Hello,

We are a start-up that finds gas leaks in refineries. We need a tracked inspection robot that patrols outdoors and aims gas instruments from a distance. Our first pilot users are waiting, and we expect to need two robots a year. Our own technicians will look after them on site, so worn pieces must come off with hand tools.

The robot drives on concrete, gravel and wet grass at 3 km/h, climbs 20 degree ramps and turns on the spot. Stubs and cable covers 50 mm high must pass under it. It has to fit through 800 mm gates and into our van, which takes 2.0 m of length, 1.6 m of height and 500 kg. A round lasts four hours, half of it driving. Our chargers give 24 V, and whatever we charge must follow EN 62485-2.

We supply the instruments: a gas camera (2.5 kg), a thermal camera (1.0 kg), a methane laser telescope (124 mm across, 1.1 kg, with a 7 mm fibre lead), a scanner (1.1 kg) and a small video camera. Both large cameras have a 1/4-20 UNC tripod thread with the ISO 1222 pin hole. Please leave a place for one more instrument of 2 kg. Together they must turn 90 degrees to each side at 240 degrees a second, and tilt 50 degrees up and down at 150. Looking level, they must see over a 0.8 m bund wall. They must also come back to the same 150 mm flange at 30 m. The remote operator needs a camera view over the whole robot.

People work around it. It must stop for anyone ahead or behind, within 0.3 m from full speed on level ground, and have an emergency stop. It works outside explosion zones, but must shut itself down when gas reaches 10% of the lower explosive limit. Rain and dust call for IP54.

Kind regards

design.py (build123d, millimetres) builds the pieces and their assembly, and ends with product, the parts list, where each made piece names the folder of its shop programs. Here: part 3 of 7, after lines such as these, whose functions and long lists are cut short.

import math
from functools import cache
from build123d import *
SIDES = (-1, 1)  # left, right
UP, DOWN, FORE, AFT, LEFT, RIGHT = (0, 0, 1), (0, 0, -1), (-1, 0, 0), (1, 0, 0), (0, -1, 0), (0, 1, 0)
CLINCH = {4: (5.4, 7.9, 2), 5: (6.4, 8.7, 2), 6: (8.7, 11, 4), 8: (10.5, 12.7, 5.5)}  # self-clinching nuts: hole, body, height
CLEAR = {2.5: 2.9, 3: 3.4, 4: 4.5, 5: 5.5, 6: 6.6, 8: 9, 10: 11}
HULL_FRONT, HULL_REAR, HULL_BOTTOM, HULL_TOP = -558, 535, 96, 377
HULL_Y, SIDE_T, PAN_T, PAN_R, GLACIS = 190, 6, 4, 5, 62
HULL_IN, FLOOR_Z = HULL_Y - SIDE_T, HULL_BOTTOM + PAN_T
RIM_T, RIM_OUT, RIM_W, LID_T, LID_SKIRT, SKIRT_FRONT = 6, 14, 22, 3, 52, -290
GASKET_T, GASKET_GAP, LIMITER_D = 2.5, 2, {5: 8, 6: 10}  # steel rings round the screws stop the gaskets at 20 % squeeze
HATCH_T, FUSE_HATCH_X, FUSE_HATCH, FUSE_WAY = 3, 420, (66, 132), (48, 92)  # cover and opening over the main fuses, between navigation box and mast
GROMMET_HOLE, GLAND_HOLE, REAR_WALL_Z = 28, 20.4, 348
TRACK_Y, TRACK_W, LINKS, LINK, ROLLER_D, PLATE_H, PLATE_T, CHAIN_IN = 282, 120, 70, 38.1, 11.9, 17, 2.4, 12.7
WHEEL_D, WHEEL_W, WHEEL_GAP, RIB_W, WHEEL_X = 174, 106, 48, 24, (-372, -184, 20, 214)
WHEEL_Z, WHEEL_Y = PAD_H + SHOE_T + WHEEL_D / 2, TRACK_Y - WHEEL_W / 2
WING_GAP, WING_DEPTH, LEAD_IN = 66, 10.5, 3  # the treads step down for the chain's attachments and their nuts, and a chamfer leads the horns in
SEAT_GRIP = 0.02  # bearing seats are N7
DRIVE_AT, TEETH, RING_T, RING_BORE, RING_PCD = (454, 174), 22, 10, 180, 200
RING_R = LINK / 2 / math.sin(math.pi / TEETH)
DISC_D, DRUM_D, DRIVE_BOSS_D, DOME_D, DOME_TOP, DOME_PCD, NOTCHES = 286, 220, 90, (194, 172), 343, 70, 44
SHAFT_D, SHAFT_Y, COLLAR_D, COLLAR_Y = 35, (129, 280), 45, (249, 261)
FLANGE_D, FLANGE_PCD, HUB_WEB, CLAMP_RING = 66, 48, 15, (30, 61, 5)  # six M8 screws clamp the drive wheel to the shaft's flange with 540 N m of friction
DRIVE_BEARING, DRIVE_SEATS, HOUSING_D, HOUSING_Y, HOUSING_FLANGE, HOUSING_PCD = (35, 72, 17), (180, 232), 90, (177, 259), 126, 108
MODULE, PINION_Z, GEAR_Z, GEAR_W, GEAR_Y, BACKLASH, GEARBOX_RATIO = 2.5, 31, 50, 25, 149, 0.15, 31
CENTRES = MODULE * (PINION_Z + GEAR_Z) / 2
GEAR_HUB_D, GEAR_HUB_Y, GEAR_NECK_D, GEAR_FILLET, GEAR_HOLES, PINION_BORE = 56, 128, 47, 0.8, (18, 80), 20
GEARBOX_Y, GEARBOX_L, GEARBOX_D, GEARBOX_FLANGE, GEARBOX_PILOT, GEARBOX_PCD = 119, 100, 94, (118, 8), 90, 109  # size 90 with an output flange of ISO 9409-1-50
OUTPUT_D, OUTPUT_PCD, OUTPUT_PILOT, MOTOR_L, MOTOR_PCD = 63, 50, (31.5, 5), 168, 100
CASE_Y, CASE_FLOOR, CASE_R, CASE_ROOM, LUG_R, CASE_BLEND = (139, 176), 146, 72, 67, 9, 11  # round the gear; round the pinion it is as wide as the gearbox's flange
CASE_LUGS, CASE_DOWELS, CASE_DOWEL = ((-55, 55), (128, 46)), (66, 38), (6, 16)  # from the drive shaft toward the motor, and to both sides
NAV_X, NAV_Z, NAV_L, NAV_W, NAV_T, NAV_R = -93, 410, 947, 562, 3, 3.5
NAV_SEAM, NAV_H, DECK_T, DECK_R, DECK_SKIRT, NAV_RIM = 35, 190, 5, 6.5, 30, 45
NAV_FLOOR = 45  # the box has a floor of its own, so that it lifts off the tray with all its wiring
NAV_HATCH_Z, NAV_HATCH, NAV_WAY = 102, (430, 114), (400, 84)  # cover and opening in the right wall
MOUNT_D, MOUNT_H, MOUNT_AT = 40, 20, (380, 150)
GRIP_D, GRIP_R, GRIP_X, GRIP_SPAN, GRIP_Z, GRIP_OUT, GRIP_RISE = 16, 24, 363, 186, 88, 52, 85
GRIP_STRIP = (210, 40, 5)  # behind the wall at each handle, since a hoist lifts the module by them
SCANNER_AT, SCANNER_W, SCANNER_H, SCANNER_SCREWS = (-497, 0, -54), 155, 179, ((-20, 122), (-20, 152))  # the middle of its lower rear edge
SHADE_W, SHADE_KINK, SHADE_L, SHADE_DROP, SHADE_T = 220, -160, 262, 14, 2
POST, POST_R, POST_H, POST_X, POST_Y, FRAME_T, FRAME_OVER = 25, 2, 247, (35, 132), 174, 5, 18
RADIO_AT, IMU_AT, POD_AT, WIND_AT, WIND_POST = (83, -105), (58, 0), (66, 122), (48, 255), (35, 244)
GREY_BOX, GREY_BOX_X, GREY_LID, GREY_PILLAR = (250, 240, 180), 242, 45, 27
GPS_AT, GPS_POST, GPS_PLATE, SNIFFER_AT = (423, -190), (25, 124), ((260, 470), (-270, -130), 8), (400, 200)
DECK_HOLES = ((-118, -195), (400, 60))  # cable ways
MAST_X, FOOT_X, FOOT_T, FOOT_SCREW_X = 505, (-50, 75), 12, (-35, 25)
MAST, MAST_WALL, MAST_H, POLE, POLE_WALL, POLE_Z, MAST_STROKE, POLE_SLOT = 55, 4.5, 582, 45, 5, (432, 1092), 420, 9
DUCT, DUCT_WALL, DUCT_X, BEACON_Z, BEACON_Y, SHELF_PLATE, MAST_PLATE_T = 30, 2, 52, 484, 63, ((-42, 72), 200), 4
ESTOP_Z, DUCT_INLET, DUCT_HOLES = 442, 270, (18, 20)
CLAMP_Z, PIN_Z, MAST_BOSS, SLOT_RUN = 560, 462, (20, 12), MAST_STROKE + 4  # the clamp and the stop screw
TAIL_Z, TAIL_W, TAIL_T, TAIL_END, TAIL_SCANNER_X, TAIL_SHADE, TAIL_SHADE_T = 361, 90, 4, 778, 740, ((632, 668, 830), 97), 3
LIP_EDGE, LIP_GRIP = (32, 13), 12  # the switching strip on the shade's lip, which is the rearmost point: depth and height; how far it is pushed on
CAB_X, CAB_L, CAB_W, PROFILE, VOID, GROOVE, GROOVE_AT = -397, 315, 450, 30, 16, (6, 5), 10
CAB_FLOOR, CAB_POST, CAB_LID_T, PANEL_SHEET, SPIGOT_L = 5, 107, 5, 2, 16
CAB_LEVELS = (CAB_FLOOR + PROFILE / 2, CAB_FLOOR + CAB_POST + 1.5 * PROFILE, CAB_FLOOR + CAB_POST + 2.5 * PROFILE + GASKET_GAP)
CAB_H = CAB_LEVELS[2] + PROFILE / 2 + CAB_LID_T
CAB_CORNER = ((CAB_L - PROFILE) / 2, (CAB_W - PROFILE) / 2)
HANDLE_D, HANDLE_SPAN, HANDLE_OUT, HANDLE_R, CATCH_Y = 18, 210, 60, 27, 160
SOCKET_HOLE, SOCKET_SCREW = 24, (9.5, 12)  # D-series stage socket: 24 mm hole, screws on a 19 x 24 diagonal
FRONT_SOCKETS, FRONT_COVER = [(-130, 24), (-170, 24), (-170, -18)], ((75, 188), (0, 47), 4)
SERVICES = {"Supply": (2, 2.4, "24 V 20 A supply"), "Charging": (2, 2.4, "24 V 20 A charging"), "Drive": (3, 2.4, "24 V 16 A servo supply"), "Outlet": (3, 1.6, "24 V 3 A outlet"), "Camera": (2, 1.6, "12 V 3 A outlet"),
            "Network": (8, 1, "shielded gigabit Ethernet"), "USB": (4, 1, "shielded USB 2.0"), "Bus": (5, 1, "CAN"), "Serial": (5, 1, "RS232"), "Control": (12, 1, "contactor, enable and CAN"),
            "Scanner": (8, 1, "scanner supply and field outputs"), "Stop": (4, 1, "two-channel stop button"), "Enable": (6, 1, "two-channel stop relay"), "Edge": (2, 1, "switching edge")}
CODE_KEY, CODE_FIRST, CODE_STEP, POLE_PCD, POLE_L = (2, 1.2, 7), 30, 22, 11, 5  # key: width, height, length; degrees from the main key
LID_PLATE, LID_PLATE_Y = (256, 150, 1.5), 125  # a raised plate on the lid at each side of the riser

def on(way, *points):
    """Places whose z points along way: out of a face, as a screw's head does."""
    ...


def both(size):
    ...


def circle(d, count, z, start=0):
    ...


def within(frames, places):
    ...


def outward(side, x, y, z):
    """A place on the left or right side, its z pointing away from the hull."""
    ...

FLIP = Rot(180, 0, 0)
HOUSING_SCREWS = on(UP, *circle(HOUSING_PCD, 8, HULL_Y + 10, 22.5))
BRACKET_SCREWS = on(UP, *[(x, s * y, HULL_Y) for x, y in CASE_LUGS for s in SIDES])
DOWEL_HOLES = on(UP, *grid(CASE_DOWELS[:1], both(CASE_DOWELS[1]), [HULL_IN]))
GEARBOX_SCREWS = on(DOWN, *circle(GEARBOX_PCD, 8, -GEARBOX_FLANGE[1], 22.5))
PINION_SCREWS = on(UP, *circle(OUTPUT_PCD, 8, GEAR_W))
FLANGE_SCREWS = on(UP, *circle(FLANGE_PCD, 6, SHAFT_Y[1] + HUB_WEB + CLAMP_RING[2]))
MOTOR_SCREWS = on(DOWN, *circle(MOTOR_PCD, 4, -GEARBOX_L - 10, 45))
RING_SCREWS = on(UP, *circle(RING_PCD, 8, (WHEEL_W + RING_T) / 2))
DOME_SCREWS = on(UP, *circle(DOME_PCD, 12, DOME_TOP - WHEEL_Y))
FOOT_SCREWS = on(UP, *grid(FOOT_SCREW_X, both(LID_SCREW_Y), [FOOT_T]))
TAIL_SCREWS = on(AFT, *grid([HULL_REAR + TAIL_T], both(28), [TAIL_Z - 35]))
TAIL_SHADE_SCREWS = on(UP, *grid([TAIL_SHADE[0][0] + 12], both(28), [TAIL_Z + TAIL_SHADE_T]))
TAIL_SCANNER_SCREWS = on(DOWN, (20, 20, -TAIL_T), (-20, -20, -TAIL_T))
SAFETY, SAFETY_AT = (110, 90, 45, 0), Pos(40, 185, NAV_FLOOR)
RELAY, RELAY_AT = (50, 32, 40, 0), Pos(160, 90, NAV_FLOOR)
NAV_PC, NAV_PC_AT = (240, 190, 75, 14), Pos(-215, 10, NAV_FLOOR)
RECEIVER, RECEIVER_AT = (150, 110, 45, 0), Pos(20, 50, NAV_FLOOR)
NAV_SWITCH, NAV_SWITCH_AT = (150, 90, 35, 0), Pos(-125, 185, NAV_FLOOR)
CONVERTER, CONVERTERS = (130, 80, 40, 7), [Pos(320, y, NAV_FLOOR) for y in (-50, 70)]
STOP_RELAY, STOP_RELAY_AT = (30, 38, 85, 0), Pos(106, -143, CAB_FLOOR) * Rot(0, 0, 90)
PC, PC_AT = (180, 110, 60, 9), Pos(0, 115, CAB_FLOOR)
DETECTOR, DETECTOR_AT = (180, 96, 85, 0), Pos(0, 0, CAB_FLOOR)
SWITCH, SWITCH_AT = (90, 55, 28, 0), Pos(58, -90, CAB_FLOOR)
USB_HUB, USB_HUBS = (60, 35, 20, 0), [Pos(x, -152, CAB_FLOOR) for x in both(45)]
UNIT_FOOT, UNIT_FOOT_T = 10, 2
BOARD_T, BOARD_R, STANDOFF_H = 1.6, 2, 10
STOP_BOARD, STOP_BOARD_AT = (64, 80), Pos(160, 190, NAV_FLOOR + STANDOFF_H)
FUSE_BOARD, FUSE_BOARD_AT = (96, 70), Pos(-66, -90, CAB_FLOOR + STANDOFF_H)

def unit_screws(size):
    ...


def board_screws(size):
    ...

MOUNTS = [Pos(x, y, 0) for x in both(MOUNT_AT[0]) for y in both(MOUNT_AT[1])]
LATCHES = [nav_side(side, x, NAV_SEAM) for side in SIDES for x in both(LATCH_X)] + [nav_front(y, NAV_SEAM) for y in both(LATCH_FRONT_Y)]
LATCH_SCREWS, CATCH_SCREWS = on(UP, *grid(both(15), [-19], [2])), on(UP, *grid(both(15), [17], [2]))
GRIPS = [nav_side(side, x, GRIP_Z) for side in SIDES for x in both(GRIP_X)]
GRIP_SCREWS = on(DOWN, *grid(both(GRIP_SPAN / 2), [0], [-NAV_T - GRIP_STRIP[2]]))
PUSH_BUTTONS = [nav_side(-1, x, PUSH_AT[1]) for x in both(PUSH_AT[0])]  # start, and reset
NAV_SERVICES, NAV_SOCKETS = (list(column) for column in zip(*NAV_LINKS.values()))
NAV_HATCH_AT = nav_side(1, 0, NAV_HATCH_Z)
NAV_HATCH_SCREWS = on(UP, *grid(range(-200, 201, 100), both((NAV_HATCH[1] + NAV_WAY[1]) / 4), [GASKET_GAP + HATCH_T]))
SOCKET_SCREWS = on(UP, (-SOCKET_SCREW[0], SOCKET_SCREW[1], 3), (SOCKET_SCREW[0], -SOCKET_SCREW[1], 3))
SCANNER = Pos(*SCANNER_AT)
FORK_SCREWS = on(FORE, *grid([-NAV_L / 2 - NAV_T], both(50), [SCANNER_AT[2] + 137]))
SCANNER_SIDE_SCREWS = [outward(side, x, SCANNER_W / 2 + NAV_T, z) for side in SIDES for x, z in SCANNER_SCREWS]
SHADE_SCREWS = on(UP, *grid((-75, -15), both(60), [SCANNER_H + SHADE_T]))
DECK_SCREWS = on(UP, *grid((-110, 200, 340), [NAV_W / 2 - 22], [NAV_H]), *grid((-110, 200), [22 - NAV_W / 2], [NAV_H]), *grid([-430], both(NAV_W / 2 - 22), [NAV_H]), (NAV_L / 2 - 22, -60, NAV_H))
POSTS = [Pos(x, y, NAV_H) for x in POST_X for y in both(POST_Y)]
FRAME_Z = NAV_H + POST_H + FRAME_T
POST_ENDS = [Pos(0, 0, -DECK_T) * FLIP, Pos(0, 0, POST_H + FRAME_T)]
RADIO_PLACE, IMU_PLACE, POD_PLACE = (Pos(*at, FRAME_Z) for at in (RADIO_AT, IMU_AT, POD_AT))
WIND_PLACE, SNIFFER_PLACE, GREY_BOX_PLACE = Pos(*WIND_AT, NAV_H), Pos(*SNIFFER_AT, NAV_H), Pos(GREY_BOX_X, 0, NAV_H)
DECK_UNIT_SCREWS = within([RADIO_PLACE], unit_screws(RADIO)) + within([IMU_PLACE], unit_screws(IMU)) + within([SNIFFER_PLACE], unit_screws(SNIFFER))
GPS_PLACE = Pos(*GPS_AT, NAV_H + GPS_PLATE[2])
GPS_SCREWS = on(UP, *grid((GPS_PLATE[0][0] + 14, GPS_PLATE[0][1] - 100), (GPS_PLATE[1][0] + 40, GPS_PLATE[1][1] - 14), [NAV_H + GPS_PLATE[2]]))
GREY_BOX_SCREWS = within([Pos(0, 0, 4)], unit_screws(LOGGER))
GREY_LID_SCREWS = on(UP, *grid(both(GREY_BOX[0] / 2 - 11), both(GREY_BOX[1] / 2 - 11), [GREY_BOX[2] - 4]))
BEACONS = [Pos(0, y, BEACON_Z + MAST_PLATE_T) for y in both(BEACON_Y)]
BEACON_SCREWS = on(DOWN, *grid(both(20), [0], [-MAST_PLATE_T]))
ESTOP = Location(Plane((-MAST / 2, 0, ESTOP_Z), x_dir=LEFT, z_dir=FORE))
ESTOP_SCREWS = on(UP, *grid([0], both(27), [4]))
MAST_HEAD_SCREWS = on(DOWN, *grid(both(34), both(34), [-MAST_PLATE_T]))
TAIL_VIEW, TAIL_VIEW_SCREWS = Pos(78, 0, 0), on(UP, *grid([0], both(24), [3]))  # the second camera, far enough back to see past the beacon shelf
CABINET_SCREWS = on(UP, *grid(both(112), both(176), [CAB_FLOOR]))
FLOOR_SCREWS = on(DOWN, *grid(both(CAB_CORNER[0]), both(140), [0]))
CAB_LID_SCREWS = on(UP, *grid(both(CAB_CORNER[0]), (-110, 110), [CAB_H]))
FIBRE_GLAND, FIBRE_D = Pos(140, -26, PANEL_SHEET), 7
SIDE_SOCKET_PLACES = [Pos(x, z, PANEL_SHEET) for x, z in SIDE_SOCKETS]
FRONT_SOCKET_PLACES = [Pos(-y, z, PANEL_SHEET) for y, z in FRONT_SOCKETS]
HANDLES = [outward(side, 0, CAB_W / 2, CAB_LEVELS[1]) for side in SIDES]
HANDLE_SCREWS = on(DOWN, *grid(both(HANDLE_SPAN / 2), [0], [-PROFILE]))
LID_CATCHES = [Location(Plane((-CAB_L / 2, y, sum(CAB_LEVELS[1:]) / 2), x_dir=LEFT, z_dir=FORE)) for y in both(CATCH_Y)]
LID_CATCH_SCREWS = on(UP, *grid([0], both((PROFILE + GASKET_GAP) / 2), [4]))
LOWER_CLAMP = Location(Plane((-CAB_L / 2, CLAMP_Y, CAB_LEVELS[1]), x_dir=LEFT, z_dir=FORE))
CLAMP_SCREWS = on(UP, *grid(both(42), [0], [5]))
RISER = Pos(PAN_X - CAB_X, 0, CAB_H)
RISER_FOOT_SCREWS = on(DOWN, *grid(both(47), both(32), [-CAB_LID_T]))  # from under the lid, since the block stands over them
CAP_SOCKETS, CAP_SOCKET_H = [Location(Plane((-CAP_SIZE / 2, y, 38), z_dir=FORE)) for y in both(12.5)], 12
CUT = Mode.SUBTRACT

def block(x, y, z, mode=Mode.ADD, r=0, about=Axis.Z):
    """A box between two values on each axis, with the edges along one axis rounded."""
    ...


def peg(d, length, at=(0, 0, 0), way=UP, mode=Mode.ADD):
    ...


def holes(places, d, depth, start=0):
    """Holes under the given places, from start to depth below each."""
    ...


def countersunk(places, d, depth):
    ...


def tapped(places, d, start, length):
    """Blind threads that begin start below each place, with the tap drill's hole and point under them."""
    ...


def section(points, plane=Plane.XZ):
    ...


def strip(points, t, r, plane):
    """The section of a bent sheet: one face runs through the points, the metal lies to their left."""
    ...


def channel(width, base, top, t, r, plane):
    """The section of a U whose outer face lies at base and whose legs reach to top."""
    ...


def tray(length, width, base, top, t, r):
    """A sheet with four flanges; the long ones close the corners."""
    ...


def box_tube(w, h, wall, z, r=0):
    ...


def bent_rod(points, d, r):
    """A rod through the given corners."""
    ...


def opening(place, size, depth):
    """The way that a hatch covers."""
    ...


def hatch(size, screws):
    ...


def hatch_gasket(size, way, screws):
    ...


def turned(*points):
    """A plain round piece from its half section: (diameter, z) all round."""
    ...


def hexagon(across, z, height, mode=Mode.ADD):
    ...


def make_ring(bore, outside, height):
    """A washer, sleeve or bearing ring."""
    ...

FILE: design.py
def make_bearing_spacer():
    return make_ring(SHAFT_D + 0.2, 44, DRIVE_SEATS[1] - DRIVE_SEATS[0] - DRIVE_BEARING[2])


def make_shaft_seal():
    return turned((COLLAR_D, 2), (COLLAR_D + 5, 0), (COLLAR_D + 5, 5), (68, 5), (68, 0), (DRIVE_BEARING[1], 0), (DRIVE_BEARING[1], 8), (COLLAR_D + 3, 8), (COLLAR_D, 6))


def make_shaft_housing():
    (a, b), seat, d = HOUSING_Y, DRIVE_BEARING[1] - SEAT_GRIP, HOUSING_D - 0.04
    inner, outer = DRIVE_SEATS[0] + DRIVE_BEARING[2], DRIVE_SEATS[1]
    outline = [(seat + 1.6, a), (d - 2, a), (d, a + 1), (d, HULL_Y), (HOUSING_FLANGE, HULL_Y), (HOUSING_FLANGE, HULL_Y + 10), (d, HULL_Y + 10), (d, b - 1), (d - 2, b), (seat + 1.6, b), (seat, b - 0.8),
               (seat, outer), (64, outer), (64, inner), (seat, inner), (seat, a + 0.8)]
    with BuildPart() as housing:
        revolve(section([(dia / 2, z) for dia, z in outline]), Axis.Z)
        holes(HOUSING_SCREWS, CLEAR[6], 10)
    return housing.part


DOME_T = 10


def make_drive_hub():
    """The inner disc, the drum that carries the toothed ring, and the boss that sits on the shaft's flange; z = 0 at the inner face."""
    rim, seat, top, face = (WHEEL_W - WHEEL_GAP) / 2, (WHEEL_W - RING_T) / 2, DOME_TOP - WHEEL_Y - DOME_T, SHAFT_Y[1] - WHEEL_Y
    well = CLAMP_RING[1] + 1
    outline = [(DISC_D - 28, 0), (DISC_D - 4, 0), (DISC_D, 2), (DISC_D, rim - WING_DEPTH), (DISC_D - 2 * WING_DEPTH, rim), (DRUM_D, rim), (DRUM_D, seat), (RING_BORE - 0.3, seat), (RING_BORE - 0.3, seat + 7),
               (RING_BORE - 2, seat + 8), (DRIVE_BOSS_D - 0.05, seat + 8), (DRIVE_BOSS_D - 0.05, top - 1), (DRIVE_BOSS_D - 2, top), (well, top), (well, face + HUB_WEB), (CLAMP_RING[0], face + HUB_WEB),
               (CLAMP_RING[0], face), (FLANGE_D, face), (FLANGE_D, face - 8), (FLANGE_D + 2, face - 9), (RING_BORE - 20, face - 9), (RING_BORE, face - 19), (RING_BORE, rim - 12), (DISC_D - 30, rim - 12), (DISC_D - 30, 1)]
    with BuildPart() as hub:
        revolve(section([(d / 2, z) for d, z in outline]), Axis.Z)
        holes(within([Pos(0, 0, -WHEEL_Y)], FLANGE_SCREWS), CLEAR[8], CLAMP_RING[2] + HUB_WEB)
        tapped(RING_SCREWS, 8, RING_T, 17)
        tapped(DOME_SCREWS, 4, DOME_T, 12)
    return hub.part


NOTCH_D, NOTCH_DEPTH, DISC_RIM = 10, 3, 16


def make_drive_cover():
    """The outer disc with its raised hub."""
    back, top = (WHEEL_W + WHEEL_GAP) / 2, DOME_TOP - WHEEL_Y
    outline = [(0, top - DOME_T), (DRIVE_BOSS_D, top - DOME_T), (DRIVE_BOSS_D, top - DOME_T - 2), (DOME_D[1] - 16, top - DOME_T - 2), (DOME_D[0] - 20, back + 10), (DRUM_D, back + 10), (DRUM_D + 4, back), (DISC_D - 2 * WING_DEPTH, back),
               (DISC_D, back + WING_DEPTH), (DISC_D, back + DISC_RIM - 2), (DISC_D - 4, back + DISC_RIM), (DISC_D - 28, back + DISC_RIM), (DISC_D - 32, back + DISC_RIM + 2), (DOME_D[0], back + DISC_RIM + 2),
               (DOME_D[1], top - 2), (DOME_D[1] - 5, top), (0, top)]
    with BuildPart() as cover:
        revolve(section([(d / 2, z) for d, z in outline]), Axis.Z)
        holes(DOME_SCREWS, CLEAR[4], DOME_T)
        holes(on(UP, *circle(DISC_D + NOTCH_D - 2 * NOTCH_DEPTH, NOTCHES, top)), NOTCH_D, top)
    return cover.part


def make_sprocket_ring():
    """Cut twice: the rollers use every second gap. Its teeth are"""
    seat = ROLLER_D / 2 + 0.15
    with BuildPart() as ring:
        with BuildSketch():
            Circle(RING_R + 5)
            Circle(RING_BORE / 2, mode=CUT)
            with PolarLocations(RING_R, 2 * TEETH):
                Circle(seat, mode=CUT)
                Polygon(*[(-seat * math.sin(0.35) + k * 12 * math.cos(0.35), s * (seat * math.cos(0.35) + k * 12 * math.sin(0.35))) for k, s in ((0, -1), (1, -1), (1, 1), (0, 1))], align=None, mode=CUT)
        extrude(amount=RING_T)
        holes(within([Pos(0, 0, (RING_T - WHEEL_W) / 2)], RING_SCREWS), CLEAR[8], RING_T)
    return ring.part


def case_outline(y):
    """The gear case, seen along the drive shaft."""
    with BuildSketch(Plane.XY.offset(y), mode=Mode.PRIVATE) as outline:
        Circle(CASE_R)
        with Locations((CENTRES, 0)):
            Circle(GEARBOX_FLANGE[0] / 2)
        with Locations(*[(screw.position.X, screw.position.Y) for screw in BRACKET_SCREWS]):
            Circle(LUG_R)
        fillet(outline.vertices().filter_by(lambda v: len({round(edge.radius) for edge in outline.edges() if v in edge.vertices()}) > 1), CASE_BLEND)
    return outline.sketch


CASE_COVER_T = HULL_IN - CASE_Y[1]


def make_motor_bracket():
    """The gear case, which also carries the gearbox."""
    outline, (a, b) = case_outline(CASE_Y[0]), CASE_Y
    with BuildPart() as case:
        extrude(outline, b - a, dir=UP)
        peg(GEARBOX_FLANGE[0], a - GEARBOX_Y, (CENTRES, 0, GEARBOX_Y))
        peg(2 * CASE_ROOM, b - CASE_FLOOR, (0, 0, CASE_FLOOR), mode=CUT)
        peg(GEAR_HUB_D + 0.6, b - a, (0, 0, a), mode=CUT)
        peg(GEARBOX_PILOT, b - GEARBOX_Y, (CENTRES, 0, GEARBOX_Y), mode=CUT)
        tapped(BRACKET_SCREWS, 8, HULL_Y - b, 18)
        tapped(within([Pos(CENTRES, 0, GEARBOX_Y)], GEARBOX_SCREWS), 5, GEARBOX_FLANGE[1], 14)
        holes(DOWEL_HOLES, CASE_DOWEL[0], CASE_DOWEL[1] + 3)
    return case.part


def make_case_cover():
    """Its bore sits on the shaft's housing, and two dowels hold the case to it: this sets the gears' centres. It is"""
    outline = case_outline(CASE_Y[1])
    with BuildPart() as cover:
        extrude(outline, CASE_COVER_T, dir=UP)
        holes([Pos(0, 0, HULL_IN)], HOUSING_D, CASE_COVER_T)
        holes([Pos(CENTRES, 0, HULL_IN)], OUTPUT_D + 1, CASE_COVER_T)
        holes(BRACKET_SCREWS, CLEAR[8], SIDE_T + CASE_COVER_T)
        holes(at_height(HULL_IN, HOUSING_SCREWS), CLEAR[6], CASE_COVER_T)  # room for their tips
        holes(DOWEL_HOLES, CASE_DOWEL[0], CASE_COVER_T)
    return cover.part


PINION_AT = GEAR_Y - GEARBOX_Y


def make_gearbox_case():
    with BuildPart() as case:
        peg(GEARBOX_D, GEARBOX_L - 22, way=DOWN)
        peg(*GEARBOX_FLANGE, way=DOWN)
        peg(GEARBOX_PILOT - 0.03, 10)
        peg(GEARBOX_PILOT - 2, PINION_AT - 7)
        block(both(43), both(43), (-GEARBOX_L, 22 - GEARBOX_L), r=6)
        peg(OUTPUT_D + 0.2, 2 * PINION_AT, (0, 0, -20), mode=CUT)
        peg(30.2, GEARBOX_L, way=DOWN, mode=CUT)
        holes(GEARBOX_SCREWS, CLEAR[5], GEARBOX_FLANGE[1])
        holes(MOTOR_SCREWS, 6, 22)
    return case.part


def make_gearbox_shaft():
    with BuildPart() as shaft:
        peg(30, 50, way=DOWN)
        peg(OUTPUT_D, PINION_AT + 19.8, (0, 0, PINION_AT), DOWN)
        holes([Pos(0, 0, PINION_AT)], OUTPUT_PILOT[0], OUTPUT_PILOT[1] + 1)
        chamfer(shaft.edges().group_by(Axis.Z)[-1].sort_by(SortBy.RADIUS)[0], 1)
        holes(within([Pos(0, 0, PINION_AT)], PINION_SCREWS), 6, GEAR_W + 12)
    return shaft.part


def make_gearbox_sun():
    return turned((0, -50.5), (30, -50.5), (30, 2 - GEARBOX_L), (16, 2 - GEARBOX_L), (16, 34 - GEARBOX_L), (0, 34 - GEARBOX_L))


def make_motor_case():
    """A brushless motor with a spring-applied brake and an encoder under its tail cover"""
    with BuildPart() as case:
        block(both(43), both(43), (-GEARBOX_L - 10, -GEARBOX_L), r=6)
        peg(86, MOTOR_L - 50, (0, 0, -GEARBOX_L), DOWN)
        peg(82, 36, (0, 0, 50 - GEARBOX_L - MOTOR_L), DOWN)
        peg(54, MOTOR_L, (0, 0, -GEARBOX_L), DOWN)
        peg(46.4, MOTOR_L - 62, (0, 0, -GEARBOX_L - 6), DOWN, CUT)
        peg(16.2, MOTOR_L - 4, (0, 0, -GEARBOX_L), DOWN, CUT)
        holes(MOTOR_SCREWS, CLEAR[6], 10)
    return case.part


def make_motor_rotor():
    with BuildPart() as rotor:
        peg(16, MOTOR_L + 24, (0, 0, 30 - GEARBOX_L), DOWN)
        peg(46, MOTOR_L - 62.4, (0, 0, -GEARBOX_L - 6.2), DOWN)
    return rotor.part


# ---------------------------------------------------------------- navigation module

SEAL_WEB, SEAL_SQUEEZE = 4, 0.4  # the latches press each edge into the seal
BOX_TOP = NAV_H - DECK_T


def make_nav_mount():
    with BuildPart() as mount:
        peg(MOUNT_D, MOUNT_H)
        holes([FLIP, Pos(0, 0, MOUNT_H)], 8, 8)
    return mount.part


NAV_UNIT_SCREWS = (within([NAV_PC_AT], unit_screws(NAV_PC)) + within([RECEIVER_AT], unit_screws(RECEIVER)) + within([NAV_SWITCH_AT], unit_screws(NAV_SWITCH))
                   + within(CONVERTERS, unit_screws(CONVERTER)) + within([SAFETY_AT], unit_screws(SAFETY)) + within([RELAY_AT], unit_screws(RELAY)))
DECK_GROMMETS = [Pos(x, y, NAV_H) for x, y in DECK_HOLES]


def make_nav_tray():
    """A closed sheet, so that the batteries' gas runs off under it."""
    with BuildPart() as base:
        tray(NAV_L, NAV_W, 0, NAV_SEAM - SEAL_WEB / 2, NAV_T, NAV_R)
        holes(MOUNTS, CLEAR[8], 0, -NAV_T)
        holes(within(LATCHES, LATCH_SCREWS), CLINCH[4][0], 6)
    return base.part


def make_nav_floor():
    """Welded into the box, it carries all the electronics. It is"""
    with BuildPart() as floor:
        block(both(NAV_L / 2 - NAV_T), both(NAV_W / 2 - NAV_T), (NAV_FLOOR - NAV_T, NAV_FLOOR), r=1)
        holes(NAV_UNIT_SCREWS, CLINCH[4][0], UNIT_FOOT_T + NAV_T)
        holes(within([STOP_BOARD_AT], board_screws(STOP_BOARD)), 3, BOARD_T + STANDOFF_H + NAV_T)
    return floor.part


def make_nav_hatch():
    """Behind it stand the stop board with its fuse, the safety controller, the power relay and the ends of the deck's leads. It is"""
    return hatch(NAV_HATCH, NAV_HATCH_SCREWS)


def make_nav_hatch_gasket():
    return hatch_gasket(NAV_HATCH, NAV_WAY, NAV_HATCH_SCREWS)


def make_nav_seal():
    """An H-section ring over the edges of tray and box."""
    def band(grow, width, z, mode):
        with BuildSketch(Plane.XY.offset(NAV_SEAM + z[0]), mode=Mode.PRIVATE) as ring:
            Rectangle(NAV_L + 2 * grow, NAV_W + 2 * grow)
            Rectangle(NAV_L + 2 * (grow - width), NAV_W + 2 * (grow - width), mode=CUT)
        extrude(ring.sketch, z[1] - z[0], dir=UP, mode=mode)

    with BuildPart() as seal:
        band(1.5, NAV_T + 3, (-4.5, 4.5), Mode.ADD)
        band(0, NAV_T, (SEAL_WEB / 2 + SEAL_SQUEEZE, 5), CUT)
        band(0, NAV_T, (-5, -SEAL_WEB / 2 - SEAL_SQUEEZE), CUT)
    return seal.part


def socket_holes(places, depth):
    holes(places, SOCKET_HOLE, depth)
    holes(within(places, SOCKET_SCREWS), CLEAR[3], depth + 3)


def make_nav_box():
    with BuildPart() as box:
        tray(NAV_L, NAV_W, BOX_TOP, NAV_SEAM + SEAL_WEB / 2, NAV_T, NAV_R)
        block(both(NAV_L / 2 - NAV_RIM), both(NAV_W / 2 - NAV_RIM), (BOX_TOP - NAV_T, BOX_TOP), CUT, r=20)
        holes(DECK_SCREWS, CLINCH[5][0], 10)
        holes(within(LATCHES, CATCH_SCREWS), CLINCH[4][0], 6)
        holes(within(GRIPS, GRIP_SCREWS), CLEAR[8], GRIP_STRIP[2] + NAV_T)
        holes(FORK_SCREWS, CLINCH[6][0], 2 * NAV_T)
        holes(PUSH_BUTTONS, 16.3, NAV_T)
        socket_holes(NAV_SOCKETS, NAV_T)
        opening(NAV_HATCH_AT, NAV_WAY, NAV_T)
        holes(within([NAV_HATCH_AT], NAV_HATCH_SCREWS), CLINCH[5][0], HATCH_T + GASKET_GAP + NAV_T)
        holes([WIND_PLACE], 20, DECK_T + NAV_T)
    return box.part


def make_deck():
    grow = 2 * (DECK_T + 1)
    with BuildPart() as deck:
        tray(NAV_L + grow + 1, NAV_W + grow + 1, NAV_H, NAV_H - DECK_SKIRT, DECK_T, DECK_R)
        holes(DECK_SCREWS, CLEAR[5], DECK_T)
        holes(POSTS + [WIND_PLACE], CLEAR[6], DECK_T)
        holes(within([Pos(CAB_X - NAV_X, 0, NAV_H)], CABINET_SCREWS), CLINCH[8][0], 12)
        holes(GPS_SCREWS, 4, 15)
        holes(DECK_UNIT_SCREWS + within([GREY_BOX_PLACE], GREY_BOX_SCREWS), 4, 12)
        holes(DECK_GROMMETS, GROMMET_HOLE, DECK_T)
    return deck.part


def make_latch():
    """Base, lever and bail of a toggle latch, shut; y = 0 on the seam."""
    with BuildPart() as latch:
        block(both(20), (-28, -11), (0, 2), r=2)
        block(both(7), (-27, -12), (0, 14))
        block(both(5.5), (-46, -12), (11, 18), r=2, about=Axis.Y)
        for x in both(8.5):
            peg(4, 43, (x, -20, 13), RIGHT)
        peg(4, 21, (-10.5, 22.5, 13), AFT)
        peg(7, 22, (-11, -18.5, 13), AFT)
        holes(LATCH_SCREWS, CLEAR[4], 2)
    return latch.part


def make_latch_grip():
    with BuildPart() as grip:
        block(both(7), (-70, -46), (10, 19), r=3, about=Axis.Y)
    return grip.part


def make_latch_catch():
    with BuildPart() as catch:
        block(both(20), (10, 30), (0, 2), r=2)
        block(both(5), (16.5, 20.5), (0, 18))
        block(both(5), (16.5, 26), (15, 18))
        holes(CATCH_SCREWS, CLEAR[4], 2)
    return catch.part


GRIP_PATH = [(s * GRIP_SPAN / 2, y, z) for s, y, z in ((-1, 0, 0), (-1, 0, GRIP_OUT), (-1, GRIP_RISE, GRIP_OUT), (1, GRIP_RISE, GRIP_OUT), (1, 0, GRIP_OUT), (1, 0, 0))]
HANDLE_PATH = [(s * HANDLE_SPAN / 2, 0, z) for s, z in ((-1, 0), (-1, HANDLE_OUT), (1, HANDLE_OUT), (1, 0))]
HANDLE_THREAD = 18


def handle(path, d, r, thread):
    rod = bent_rod(path, d, r)
    with BuildPart() as bow:
        add(rod)
        tapped(on(DOWN, path[0], path[-1]), thread, 0, HANDLE_THREAD)
    return bow.part


def make_box_handle():
    return handle(GRIP_PATH, GRIP_D, GRIP_R, 8)


def make_handle_strip():
    """It spreads the handle's pull over the wall of the box."""
    length, width, thickness = GRIP_STRIP
    with BuildPart() as backing:
        block(both(length / 2), both(width / 2), (-NAV_T - thickness, -NAV_T), r=4)
        holes(GRIP_SCREWS, CLEAR[8], thickness)
    return backing.part


def make_push_button():
    return turned((0, -22), (16, -22), (16, 0), (24, 0), (22, 8), (15, 8), (14, 14), (0, 14))


PLUG_D, PLUG_DEPTH, PLUG_BACK, BOOT_END, BOOT_BORE, BOOT_SEAT = 19, 12, 30, 56, 8.2, (14, 4)

def coding(service, play, mode):
    """The main key, the service's own key and its poles, at the bottom of a socket."""
    (width, height, length), (poles, d, _) = CODE_KEY, SERVICES[service]
    for turn in (0, CODE_FIRST + CODE_STEP * list(SERVICES).index(service)):
        with Locations(Rot(0, 0, turn)):
            block(both(width / 2 + play), (PLUG_D / 2 - height - play, PLUG_D / 2 + 1), (-PLUG_DEPTH, length + play - PLUG_DEPTH), mode)
    for at in circle(POLE_PCD, poles, -PLUG_DEPTH):
        peg(d + play, POLE_L + play, at, mode=mode)


def make_socket(service):
    """Coded socket for the D-series cut-out: the flange stands on z = 0."""
    with BuildPart() as socket:
        block(both(13), both(15.5), (0, 3), r=3.5)
        peg(SOCKET_HOLE - 0.4, 22, way=DOWN)
        peg(PLUG_D, PLUG_DEPTH + 3, (0, 0, -PLUG_DEPTH), mode=CUT)
        holes(SOCKET_SCREWS, CLEAR[3], 3)
        coding(service, 0, Mode.ADD)
    return socket.part


SOCKET_PLATE_T = 4


def make_socket_plate():
    with BuildPart() as plate:
        block(both(13), both(15.5), (-SOCKET_PLATE_T, 0), r=3.5)
        peg(SOCKET_HOLE, SOCKET_PLATE_T, way=DOWN, mode=CUT)
        holes(SOCKET_SCREWS, 3, 3 + SOCKET_PLATE_T)
    return plate.part


def make_socket_cover():
    with BuildPart() as cover:
        revolve(section([(0, -4), (9.5, -4), (9.5, 3), (11.5, 3), (11.5, 6), (10, 7), (0, 7)]), Axis.Z)
        block(both(4), (-17, -8), (4.5, 6.5), r=2)
    return cover.part


def make_plug(service):
    floor = PLUG_BACK - BOOT_SEAT[1]
    outline = [(0, -PLUG_DEPTH), (PLUG_D, -PLUG_DEPTH), (PLUG_D, 6), (21, 6), (21, floor), (18, PLUG_BACK), (BOOT_SEAT[0], PLUG_BACK), (BOOT_SEAT[0], floor), (0, floor)]
    with BuildPart() as plug:
        revolve(section([(d / 2, z) for d, z in outline]), Axis.Z)
        coding(service, 0.2, CUT)
    return plug.part


def make_plug_boot():
    floor = PLUG_BACK - BOOT_SEAT[1]
    return turned((BOOT_BORE, floor), (BOOT_SEAT[0], floor), (BOOT_SEAT[0], PLUG_BACK), (18, PLUG_BACK), (16, 44), (10, BOOT_END), (BOOT_BORE, BOOT_END))


def make_gland(lead):
    with BuildPart() as gland:
        peg(20, 8, way=DOWN)
        hexagon(24, 0, 6)
        revolve(section([(0, 6), (11.5, 6), (11.5, 18), (8, 26), (0, 26)]), Axis.Z)
        peg(lead, 40, (0, 0, -8), mode=CUT)
    return gland.part


def make_m12_plug():
    return turned((0, -8), (12, -8), (12, 0), (15, 0), (15, 12), (13, 13), (13, 32), (9, 36), (8, 44), (0, 44))


def make_m12_socket():
    with BuildPart() as socket:
        peg(16, 7, way=DOWN)
        hexagon(19, 0, 4)
        peg(15, CAP_SOCKET_H)
        holes([Pos(0, 0, CAP_SOCKET_H)], 12, 8)
    return socket.part


SCANNER_NOSE = -78
SCANNER_PLUGS = [Pos(-38, y, SCANNER_H) for y in both(24)]


def make_front_scanner():
    """A 180 degree laser scanner, hung upside down."""
    r = SCANNER_W / 2
    with BuildPart() as case:
        block((SCANNER_NOSE, 0), both(r), (0, SCANNER_H))
        peg(SCANNER_W, SCANNER_H, (SCANNER_NOSE, 0, 0))
        block((-200, -52), both(r), (9, 98), CUT, r=12, about=Axis.Y)
        holes(SCANNER_SIDE_SCREWS, 6, 14)
        holes(SHADE_SCREWS, 5, 11)
        holes(SCANNER_PLUGS, 12, 8)
    return case.part


def make_scanner_window():
    r = SCANNER_W / 2 - 2
    with BuildPart() as window:
        revolve(section([(0, 9), (r, 9), (r, 26), (r - 20, 30), (r - 6, 78), (r, 80), (r, 98), (0, 98)]).moved(Pos(SCANNER_NOSE, 0, 0)), Axis((SCANNER_NOSE, 0, 0), UP))
        block((-64, 10), both(r), (0, 100), CUT)
        block((-64, -52), both(r - 8), (21, 86))
    return window.part


def make_scanner_fork():
    wall = -NAV_L / 2 - SCANNER_AT[0]
    with BuildPart() as fork:
        extrude(channel(SCANNER_W + 2 * NAV_T, wall, -34, NAV_T, NAV_R, Plane((0, 0, 137), x_dir=LEFT, z_dir=UP)), 28, both=True)
        holes(within([SCANNER.inverse()], FORK_SCREWS) + SCANNER_SIDE_SCREWS, CLEAR[6], NAV_T)
    return fork.part


def make_sun_shade():
    with BuildPart() as shade:
        extrude(strip([(-SHADE_L, SCANNER_H - SHADE_DROP), (SHADE_KINK, SCANNER_H), (4, SCANNER_H)], SHADE_T, 2 * SHADE_T, Plane.XZ), SHADE_W / 2, both=True)
        with BuildSketch(Plane((SHADE_KINK, 0, SCANNER_H), x_dir=(SHADE_L + SHADE_KINK, 0, SHADE_DROP), z_dir=(-SHADE_DROP, 0, SHADE_L + SHADE_KINK))):
            with Locations((-110, 0)):
                Rectangle(200, SHADE_W + 2)
            with Locations((127 - SHADE_L - SHADE_KINK, 0)):
                RectangleRounded(250, SHADE_W, 85, mode=CUT)
        extrude(amount=10, both=True, mode=CUT)
        holes(SHADE_SCREWS, CLEAR[5], SHADE_T)
        holes(SCANNER_PLUGS, 20, 0, -SHADE_T)
    return shade.part


def make_frame_post():
    with BuildPart() as post:
        block(both(POST / 2), both(POST / 2), (0, POST_H), r=POST_R)
        tapped([FLIP, Pos(0, 0, POST_H)], 6, 0, 16)
    return post.part


def make_frame_top():
    with BuildPart() as top:
        block((POST_X[0] - FRAME_OVER, POST_X[1] + FRAME_OVER), both(POST_Y + FRAME_OVER), (FRAME_Z - FRAME_T, FRAME_Z), r=3)
        holes(within(POSTS, POST_ENDS[1:]), CLEAR[6], FRAME_T)
        holes(DECK_UNIT_SCREWS, 4, 10)
        holes([POD_PLACE], CLEAR[6], FRAME_T)
    return top.part


def make_dome_antenna():
    with BuildPart() as pod:
        with BuildSketch(Plane.XZ) as half:
            Rectangle(23, 42, align=(Align.MIN, Align.MIN))
            fillet(half.vertices().group_by(Axis.Y)[-1].sort_by(Axis.X)[-1], 20)
        revolve(axis=Axis.Z)
        holes([FLIP], 6, 14)
    return pod.part


def post(d, height):
    with BuildPart() as rod:
        peg(d, height)
        tapped([FLIP, Pos(0, 0, height)], 6, 0, 16)
    return rod.part


def make_wind_post():
    return post(*WIND_POST)


def make_antenna_post():
    return post(*GPS_POST)


def make_wind_sensor():
    with BuildPart() as sensor:
        revolve(section([(0, -12), (3, -12), (3, 0), (20, 0), (52, 14), (52, 42), (42, 44), (40, 56), (0, 58)]), Axis.Z)
        for x, y, _ in circle(88, 3, 0, 70):
            peg(9, 58, (x, y, 40))
    return sensor.part


def make_gps_plate():
    with BuildPart() as plate:
        block(*GPS_PLATE[:2], (NAV_H, NAV_H + GPS_PLATE[2]), r=6)
        holes(GPS_SCREWS, CLEAR[4], GPS_PLATE[2])
        countersunk([GPS_PLACE * Pos(0, 0, -GPS_PLATE[2]) * FLIP], 6, GPS_PLATE[2])
    return plate.part


def make_gps_antenna():
    with BuildPart() as dish:
        with BuildSketch(Plane.XZ):
            with BuildLine():
                Polyline((0, 46), (0, -12), (3, -12), (3, 0), (18, 0), (32, 16), (84, 20), (84, 24))
                RadiusArc((84, 24), (0, 46), -172)
            make_face()
        revolve(axis=Axis.Z)
    return dish.part


GREY_SOCKETS = [outward(-1, x, GREY_BOX[1] / 2, 53) for x in (-10, 48)]


def make_equipment_box():
    x, y, z = GREY_BOX[0] / 2, GREY_BOX[1] / 2, GREY_BOX[2] - GREY_LID
    with BuildPart() as box:
        block(both(x), both(y), (0, z), r=8)
        block(both(x - 3), both(y - 3), (4, z), CUT, r=5)
        for place in GREY_LID_SCREWS:
            peg(GREY_PILLAR, z, (place.position.X, place.position.Y, 0))
        holes(GREY_BOX_SCREWS, CLEAR[4], 4 + UNIT_FOOT_T)
        holes(GREY_LID_SCREWS, 5, GREY_LID + 12)
        holes(GREY_SOCKETS, GLAND_HOLE, 3)
    return box.part


def make_equipment_lid():
    x, y, z = GREY_BOX[0] / 2, GREY_BOX[1] / 2, GREY_BOX[2]
    with BuildPart() as lid:
        block(both(x + 1), both(y + 1), (z - GREY_LID, z), r=9)
        chamfer(lid.edges().group_by(Axis.Z)[-1], 2)
        block(both(x - 3), both(y - 3), (z - GREY_LID, z - 3), CUT, r=5)
        for place in GREY_LID_SCREWS:
            peg(GREY_PILLAR + 2, GREY_LID - 1, (place.position.X, place.position.Y, z - GREY_LID))
        holes(GREY_LID_SCREWS, CLEAR[5], GREY_LID)
        holes(GREY_LID_SCREWS, 10, 0, -4)
    return lid.part


# ---------------------------------------------------------------- mast and rear scanner

def make_mast_foot():
    with BuildPart() as foot:
        block(FOOT_X, both(HULL_Y + RIM_OUT), (0, FOOT_T), r=6)
        holes(FOOT_SCREWS, CLEAR[5], FOOT_T)
        peg(40, FOOT_T, mode=CUT)
        block((0, FOOT_X[1]), both(FOOT_T / 2), (0, FOOT_T), CUT)  # drains the mast, and takes its lead over to the duct
    return foot.part


MAST_CLAMP, MAST_PIN = on(AFT, (MAST / 2, 0, CLAMP_Z))[0], on(RIGHT, (0, MAST / 2, PIN_Z))[0]


def make_mast_tube():
    with BuildPart() as tube:
        box_tube(MAST, MAST, MAST_WALL, (FOOT_T, MAST_H))
        holes([MAST_CLAMP, MAST_PIN], CLEAR[8], MAST_WALL)
        holes(within([ESTOP], ESTOP_SCREWS), 4, 4 + MAST_WALL)
    return tube.part


def make_mast_boss():
    return make_ring(8, *MAST_BOSS)


SLOT_MIDDLE = PIN_Z + (POLE_SLOT - 8 + SLOT_RUN) / 2


def make_mast_pole():
    with BuildPart() as pole:
        box_tube(POLE, POLE, POLE_WALL, POLE_Z)
        with BuildSketch(Plane((0, POLE / 2, SLOT_MIDDLE), x_dir=UP, z_dir=RIGHT)):
            SlotCenterToCenter(SLOT_RUN, POLE_SLOT)  # the stop screw's slot
        extrude(amount=-POLE_WALL, mode=CUT)
    return pole.part


DUCT_MOUTH = on(RIGHT, (0, DUCT / 2, DUCT_INLET))[0]


def make_cable_duct():
    with BuildPart() as duct:
        box_tube(DUCT, DUCT, DUCT_WALL, (FOOT_T, BEACON_Z))
        holes([DUCT_MOUTH], DUCT_HOLES[0], DUCT_WALL)
    return duct.part


def make_open_grommet(hole, sheet):
    bore, lip = hole - 6, hole + 3
    return turned((bore, 2), (bore, -sheet - 2), (hole, -sheet - 2), (lip, -sheet - 0.5), (lip, -sheet), (hole, -sheet), (hole, 0), (hole + 5, 0), (lip, 2))


def make_beacon_shelf():
    with BuildPart() as shelf:
        block(SHELF_PLATE[0], both(SHELF_PLATE[1] / 2), (0, MAST_PLATE_T), r=12)
        block(both(MAST / 2 + 0.04), both(MAST / 2 + 0.04), (0, MAST_PLATE_T), CUT)
        holes(within([Pos(0, 0, -BEACON_Z)], within(BEACONS, BEACON_SCREWS)), CLEAR[4], MAST_PLATE_T)
        peg(DUCT_HOLES[1], MAST_PLATE_T, (DUCT_X, 0, 0), mode=CUT)
    return shelf.part


def make_mast_top():
    with BuildPart() as top:
        block((-44, TAIL_VIEW.position.X + 19), both(44), (-MAST_PLATE_T, 0), r=6)
        holes([TAIL_VIEW], 18, MAST_PLATE_T)
        holes(within([TAIL_VIEW], TAIL_VIEW_SCREWS), 3, 3 + MAST_PLATE_T)
        holes(MAST_HEAD_SCREWS, CLEAR[5], MAST_PLATE_T)
        peg(24, MAST_PLATE_T, way=DOWN, mode=CUT)
    return top.part


def make_mast_head():
    with BuildPart() as head:
        block(both(45), both(52), (0, 245), r=8)
        block(both(58), both(62), (245, 252), r=8)
        block((-45, -41), both(14), (40, 80), CUT, r=3, about=Axis.X)
        peg(22, 6, (-45, 0, 195), AFT, CUT)
        holes(MAST_HEAD_SCREWS, 5, MAST_PLATE_T + 11)
    return head.part


def make_tail_camera():
    """It looks straight down through the mast's top plate."""
    with BuildPart() as camera:
        block(both(15), both(15), (0, 26), r=3)
        block(both(6), both(29), (0, 3), r=2)
        peg(16, 10, way=DOWN)
        peg(11, 2, (0, 0, -10), mode=CUT)
        holes(TAIL_VIEW_SCREWS, CLEAR[3], 3)
    return camera.part


KNOB_STUD = 20


def make_star_knob():
    with BuildPart() as knob:
        peg(40, 13, (0, 0, 13))
        holes(on(UP, *circle(48, 5, 26)), 16, 13)
        peg(14, 13)
        peg(8, KNOB_STUD, way=DOWN)
    return knob.part


def make_beacon_base():
    with BuildPart() as base:
        peg(62, 28)
        holes(BEACON_SCREWS, 4, MAST_PLATE_T + 10)
    return base.part


def make_beacon_dome():
    with BuildPart() as dome:
        revolve(section([(30, 28), (27, 82), (24, 86), (0, 86), (0, 83), (24, 81), (27, 28)]), Axis.Z)
        for (x, y, _), (u, v, _) in zip(circle(61.5, 18, 0), circle(55.5, 18, 0)):  # flutes
            peg(4, 46, (x, y, 34), (u - x, v - y, 54), CUT)
    return dome.part


def make_stop_box():
    with BuildPart() as box:
        block(both(34), both(34), (0, 46), r=6)
        holes(ESTOP_SCREWS, CLEAR[4], 4)
        holes(ESTOP_SCREWS, 9, 0, -46)
    return box.part


def make_stop_button():
    return turned((0, 46), (28, 46), (28, 56), (20, 56), (20, 62), (40, 64), (40, 71), (30, 76), (0, 77))


TAIL_SCANNER = Pos(TAIL_SCANNER_X, 0, TAIL_Z)


def make_tail_bracket():
    with BuildPart() as bracket:
        extrude(strip([(TAIL_END, TAIL_Z), (HULL_REAR, TAIL_Z), (HULL_REAR, TAIL_Z - 50)], TAIL_T, TAIL_T, Plane.XZ), TAIL_W / 2, both=True)
        holes(TAIL_SCREWS, CLEAR[6], TAIL_T)
        holes(TAIL_SHADE_SCREWS, 4, TAIL_SHADE_T + TAIL_T)
        holes(within([TAIL_SCANNER], TAIL_SCANNER_SCREWS), CLEAR[3], TAIL_T)
    return bracket.part


def make_tail_shade():
    (a, b, c), high = TAIL_SHADE
    with BuildPart() as shade:
        extrude(strip([(a, TAIL_Z), (b, TAIL_Z), (b, TAIL_Z + high), (c, TAIL_Z + high)], TAIL_SHADE_T, TAIL_SHADE_T, Plane.XZ), TAIL_W / 2, both=True)
        holes(TAIL_SHADE_SCREWS, CLEAR[4], TAIL_SHADE_T)
    return shade.part


LIP = Pos(TAIL_SHADE[0][2], 0, TAIL_Z + TAIL_SHADE[1] + TAIL_SHADE_T / 2)


def make_lip_edge():
    """Its steel-cored foot clips onto the sheet."""
    with BuildPart() as edge:
        block((-LIP_GRIP, LIP_EDGE[0] - LIP_GRIP), both(TAIL_W / 2), both(LIP_EDGE[1] / 2))
        fillet(edge.edges().filter_by(Axis.Y).group_by(Axis.X)[-1], 6)
        block((-LIP_GRIP, 0), both(TAIL_W / 2), both(TAIL_SHADE_T / 2), CUT)
    return edge.part


def make_rear_scanner():
    with BuildPart() as scanner:
        block(both(30), both(30), (0, 48), r=5)
        revolve(section([(0, 48), (28, 48), (25, 76), (0, 76)]), Axis.Z)
        holes(TAIL_SCANNER_SCREWS, 3, TAIL_T + 7)
    return scanner.part


def make_rear_scanner_top():
    return turned((0, 76), (52, 76), (50, 85), (44, 87), (0, 87))


# ---------------------------------------------------------------- cabinet

def profile_outline():
    """A closed profile: its outer faces lie at +x and +y, and each inner face has a groove for a panel."""
    h, a, b, d = PROFILE / 2, GROOVE_AT - GROOVE[0] / 2, GROOVE_AT + GROOVE[0] / 2, GROOVE[1] - PROFILE / 2
    return [(-h, -h), (a, -h), (a, d), (b, d), (b, -h), (h, -h), (h, h - 1.5), (h - 1.5, h), (-h, h), (-h, b), (d, b), (d, a), (-h, a)]


def profile(length):
    extrude(section(profile_outline(), Plane.XY), length / 2, both=True)
    block(both(VOID / 2), both(VOID / 2), both(length), CUT)


RAIL_L = (CAB_L - 2 * PROFILE, CAB_W - 2 * PROFILE)


def rail_place(middle, out, up):
    """A rail whose outer faces look along out and up."""
    return Location(Plane(middle, x_dir=out, z_dir=Vector(out).cross(Vector(0, 0, up))))


END_RAILS = [[rail_place((end * CAB_CORNER[0], 0, z), (end, 0, 0), up) for end in SIDES] for z, up in zip(CAB_LEVELS, (-1, 1, 1))]
SIDE_RAILS = [[rail_place((0, side * CAB_CORNER[1], z), (0, side, 0), up) for side in SIDES] for z, up in zip(CAB_LEVELS, (-1, 1, 1))]
CORNERS = [Pos(end * CAB_CORNER[0], side * CAB_CORNER[1], 0) * Rot(0, 0, turn) for end, side, turn in ((-1, -1, 180), (-1, 1, 90), (1, -1, 270), (1, 1, 0))]


def in_rail(rail, screws):
    return within([rail.inverse()], screws)


def make_cabinet_post():
    with BuildPart() as post:
        profile(CAB_POST)
    return post.part


def make_side_rail():
    with BuildPart() as rail:
        profile(RAIL_L[0])
    return rail.part


def make_handle_rail():
    with BuildPart() as rail:
        profile(RAIL_L[0])
        holes(in_rail(SIDE_RAILS[1][1], within(HANDLES[1:], HANDLE_SCREWS)), CLEAR[6], PROFILE)
    return rail.part


def make_floor_rail():
    with BuildPart() as rail:
        profile(RAIL_L[1])
        holes(in_rail(END_RAILS[0][1], FLOOR_SCREWS), 5, CAB_FLOOR + 8)
    return rail.part


def make_top_rail():
    with BuildPart() as rail:
        profile(RAIL_L[1])
        holes(in_rail(END_RAILS[1][0], CAB_LID_SCREWS), 6, CAB_LID_T + PROFILE + GASKET_GAP + 8)
        holes(in_rail(END_RAILS[1][0], within(LID_CATCHES, LID_CATCH_SCREWS)), 4, 12)
        holes(in_rail(END_RAILS[1][0], within([LOWER_CLAMP], CLAMP_SCREWS)), 5, 13)
    return rail.part


def make_rear_top_rail():
    with BuildPart() as rail:
        profile(RAIL_L[1])
        holes(in_rail(END_RAILS[1][1], CAB_LID_SCREWS), 6, CAB_LID_T + PROFILE + GASKET_GAP + 8)
    return rail.part


def lid_rail(catches):
    with BuildPart() as rail:
        profile(RAIL_L[1])
        holes(in_rail(END_RAILS[2][0], CAB_LID_SCREWS), CLEAR[6], CAB_LID_T + PROFILE)
        if catches:
            holes(in_rail(END_RAILS[2][0], within(LID_CATCHES, LID_CATCH_SCREWS)), 4, 12)
    return rail.part


def make_front_lid_rail():
    return lid_rail(True)


def make_rear_lid_rail():
    return lid_rail(False)


def make_corner(post_way):
    """A corner cube with a spigot for each profile that meets there."""
    h, v, far = PROFILE / 2, VOID / 2 - 0.05, PROFILE / 2 + SPIGOT_L
    with BuildPart() as corner:
        block(both(h), both(h), both(h))
        chamfer(corner.edges().filter_by(Axis.Z).group_by(Axis.X)[-1].sort_by(Axis.Y)[-1], 1.5)
        block((-far, 0), both(v), both(v))
        block(both(v), (-far, 0), both(v))
        if post_way:
            block(both(v), both(v), (0, post_way * far))
    return corner.part


def panel_size(rail):
    return rail + 2 * GROOVE[1] - 4, CAB_POST + 2 * GROOVE[1] - 4


def panel_outline(rail, grow, notch):
    """A panel, or its seal, with the corners cut back for the cubes."""
    w, h = panel_size(rail)
    with BuildSketch(mode=Mode.PRIVATE) as outline:
        Rectangle(w + 2 * grow, CAB_POST - 2 * notch)
        Rectangle(rail - 2 * notch, h + 2 * grow)
    return outline.sketch


def cabinet_panel(rail, sockets=(), glands=()):
    outline = panel_outline(rail, 0, 2)
    with BuildPart() as panel:
        extrude(outline, PANEL_SHEET)
        if sockets:
            socket_holes(sockets, PANEL_SHEET)
        if glands:
            holes(glands, GLAND_HOLE, PANEL_SHEET)
    return panel.part


def make_socket_panel():
    return cabinet_panel(RAIL_L[0], SIDE_SOCKET_PLACES)


def make_side_panel():
    return cabinet_panel(RAIL_L[0])


def make_front_panel():
    return cabinet_panel(RAIL_L[1], FRONT_SOCKET_PLACES, [FIBRE_GLAND])


def make_front_cover():
    (a, b), z, thickness = FRONT_COVER
    with BuildPart() as cover:
        block((-a, -b), z, (PANEL_SHEET, PANEL_SHEET + thickness), r=2)
    return cover.part


def make_rear_panel():
    return cabinet_panel(RAIL_L[1])


def make_panel_seal(rail):
    outside, panel, lip = panel_outline(rail, 2, 0), panel_outline(rail, 0, 2), (GROOVE[0] - PANEL_SHEET) / 2
    with BuildPart() as seal:
        extrude(outside.moved(Pos(0, 0, -lip)), GROOVE[0])
        extrude(panel, PANEL_SHEET, mode=CUT)
        block(both(rail / 2 - 4.5), both(CAB_POST / 2 - 4.5), both(GROOVE[0]), CUT)
    return seal.part


CAB_UNIT_SCREWS = (within([PC_AT], unit_screws(PC)) + within([DETECTOR_AT], unit_screws(DETECTOR)) + within([SWITCH_AT], unit_screws(SWITCH)) + within(USB_HUBS, unit_screws(USB_HUB))
                   + within([STOP_RELAY_AT], unit_screws(STOP_RELAY)))


def make_cabinet_floor():
    with BuildPart() as floor:
        block(both(CAB_L / 2), both(CAB_W / 2), (0, CAB_FLOOR), r=2)
        holes(CABINET_SCREWS, CLEAR[8], CAB_FLOOR)
        countersunk(FLOOR_SCREWS, 5, CAB_FLOOR)
        holes(CAB_UNIT_SCREWS, 4, 10)
        holes(within([FUSE_BOARD_AT], board_screws(FUSE_BOARD)), 3, 20)
    return floor.part


def make_cabinet_gasket():
    z = (sum(CAB_LEVELS[1:]) - GASKET_T) / 2
    with BuildPart() as gasket:
        block(both(CAB_L / 2), both(CAB_W / 2), (z, z + GASKET_T), r=2)
        block(both(RAIL_L[0] / 2), both(RAIL_L[1] / 2), (z, z + GASKET_T), CUT, r=2)
        holes(CAB_LID_SCREWS, LIMITER_D[6] + 0.2, CAB_H)
    return gasket.part


def make_cabinet_lid():
    with BuildPart() as lid:
        block(both(CAB_L / 2 - 1.5), both(CAB_W / 2 - 1.5), (CAB_H - CAB_LID_T, CAB_H), r=2)
        holes(CAB_LID_SCREWS, CLEAR[6], CAB_LID_T)
        holes(within([RISER], RISER_FOOT_SCREWS), CLEAR[6], CAB_LID_T)
    return lid.part


def make_lid_plate():
    with BuildPart() as plate:
        block(both(LID_PLATE[0] / 2), both(LID_PLATE[1] / 2), (0, LID_PLATE[2]), r=2)
    return plate.part


def make_cabinet_handle():
    return handle(HANDLE_PATH, HANDLE_D, HANDLE_R, 6)


def make_lid_catch():
    with BuildPart() as catch:
        block(both(19), both(26), (0, 4), r=3)
        peg(13, 38, (-19, 0, 6.5), AFT)
        holes(LID_CATCH_SCREWS, CLEAR[4], 4)
    return catch.part
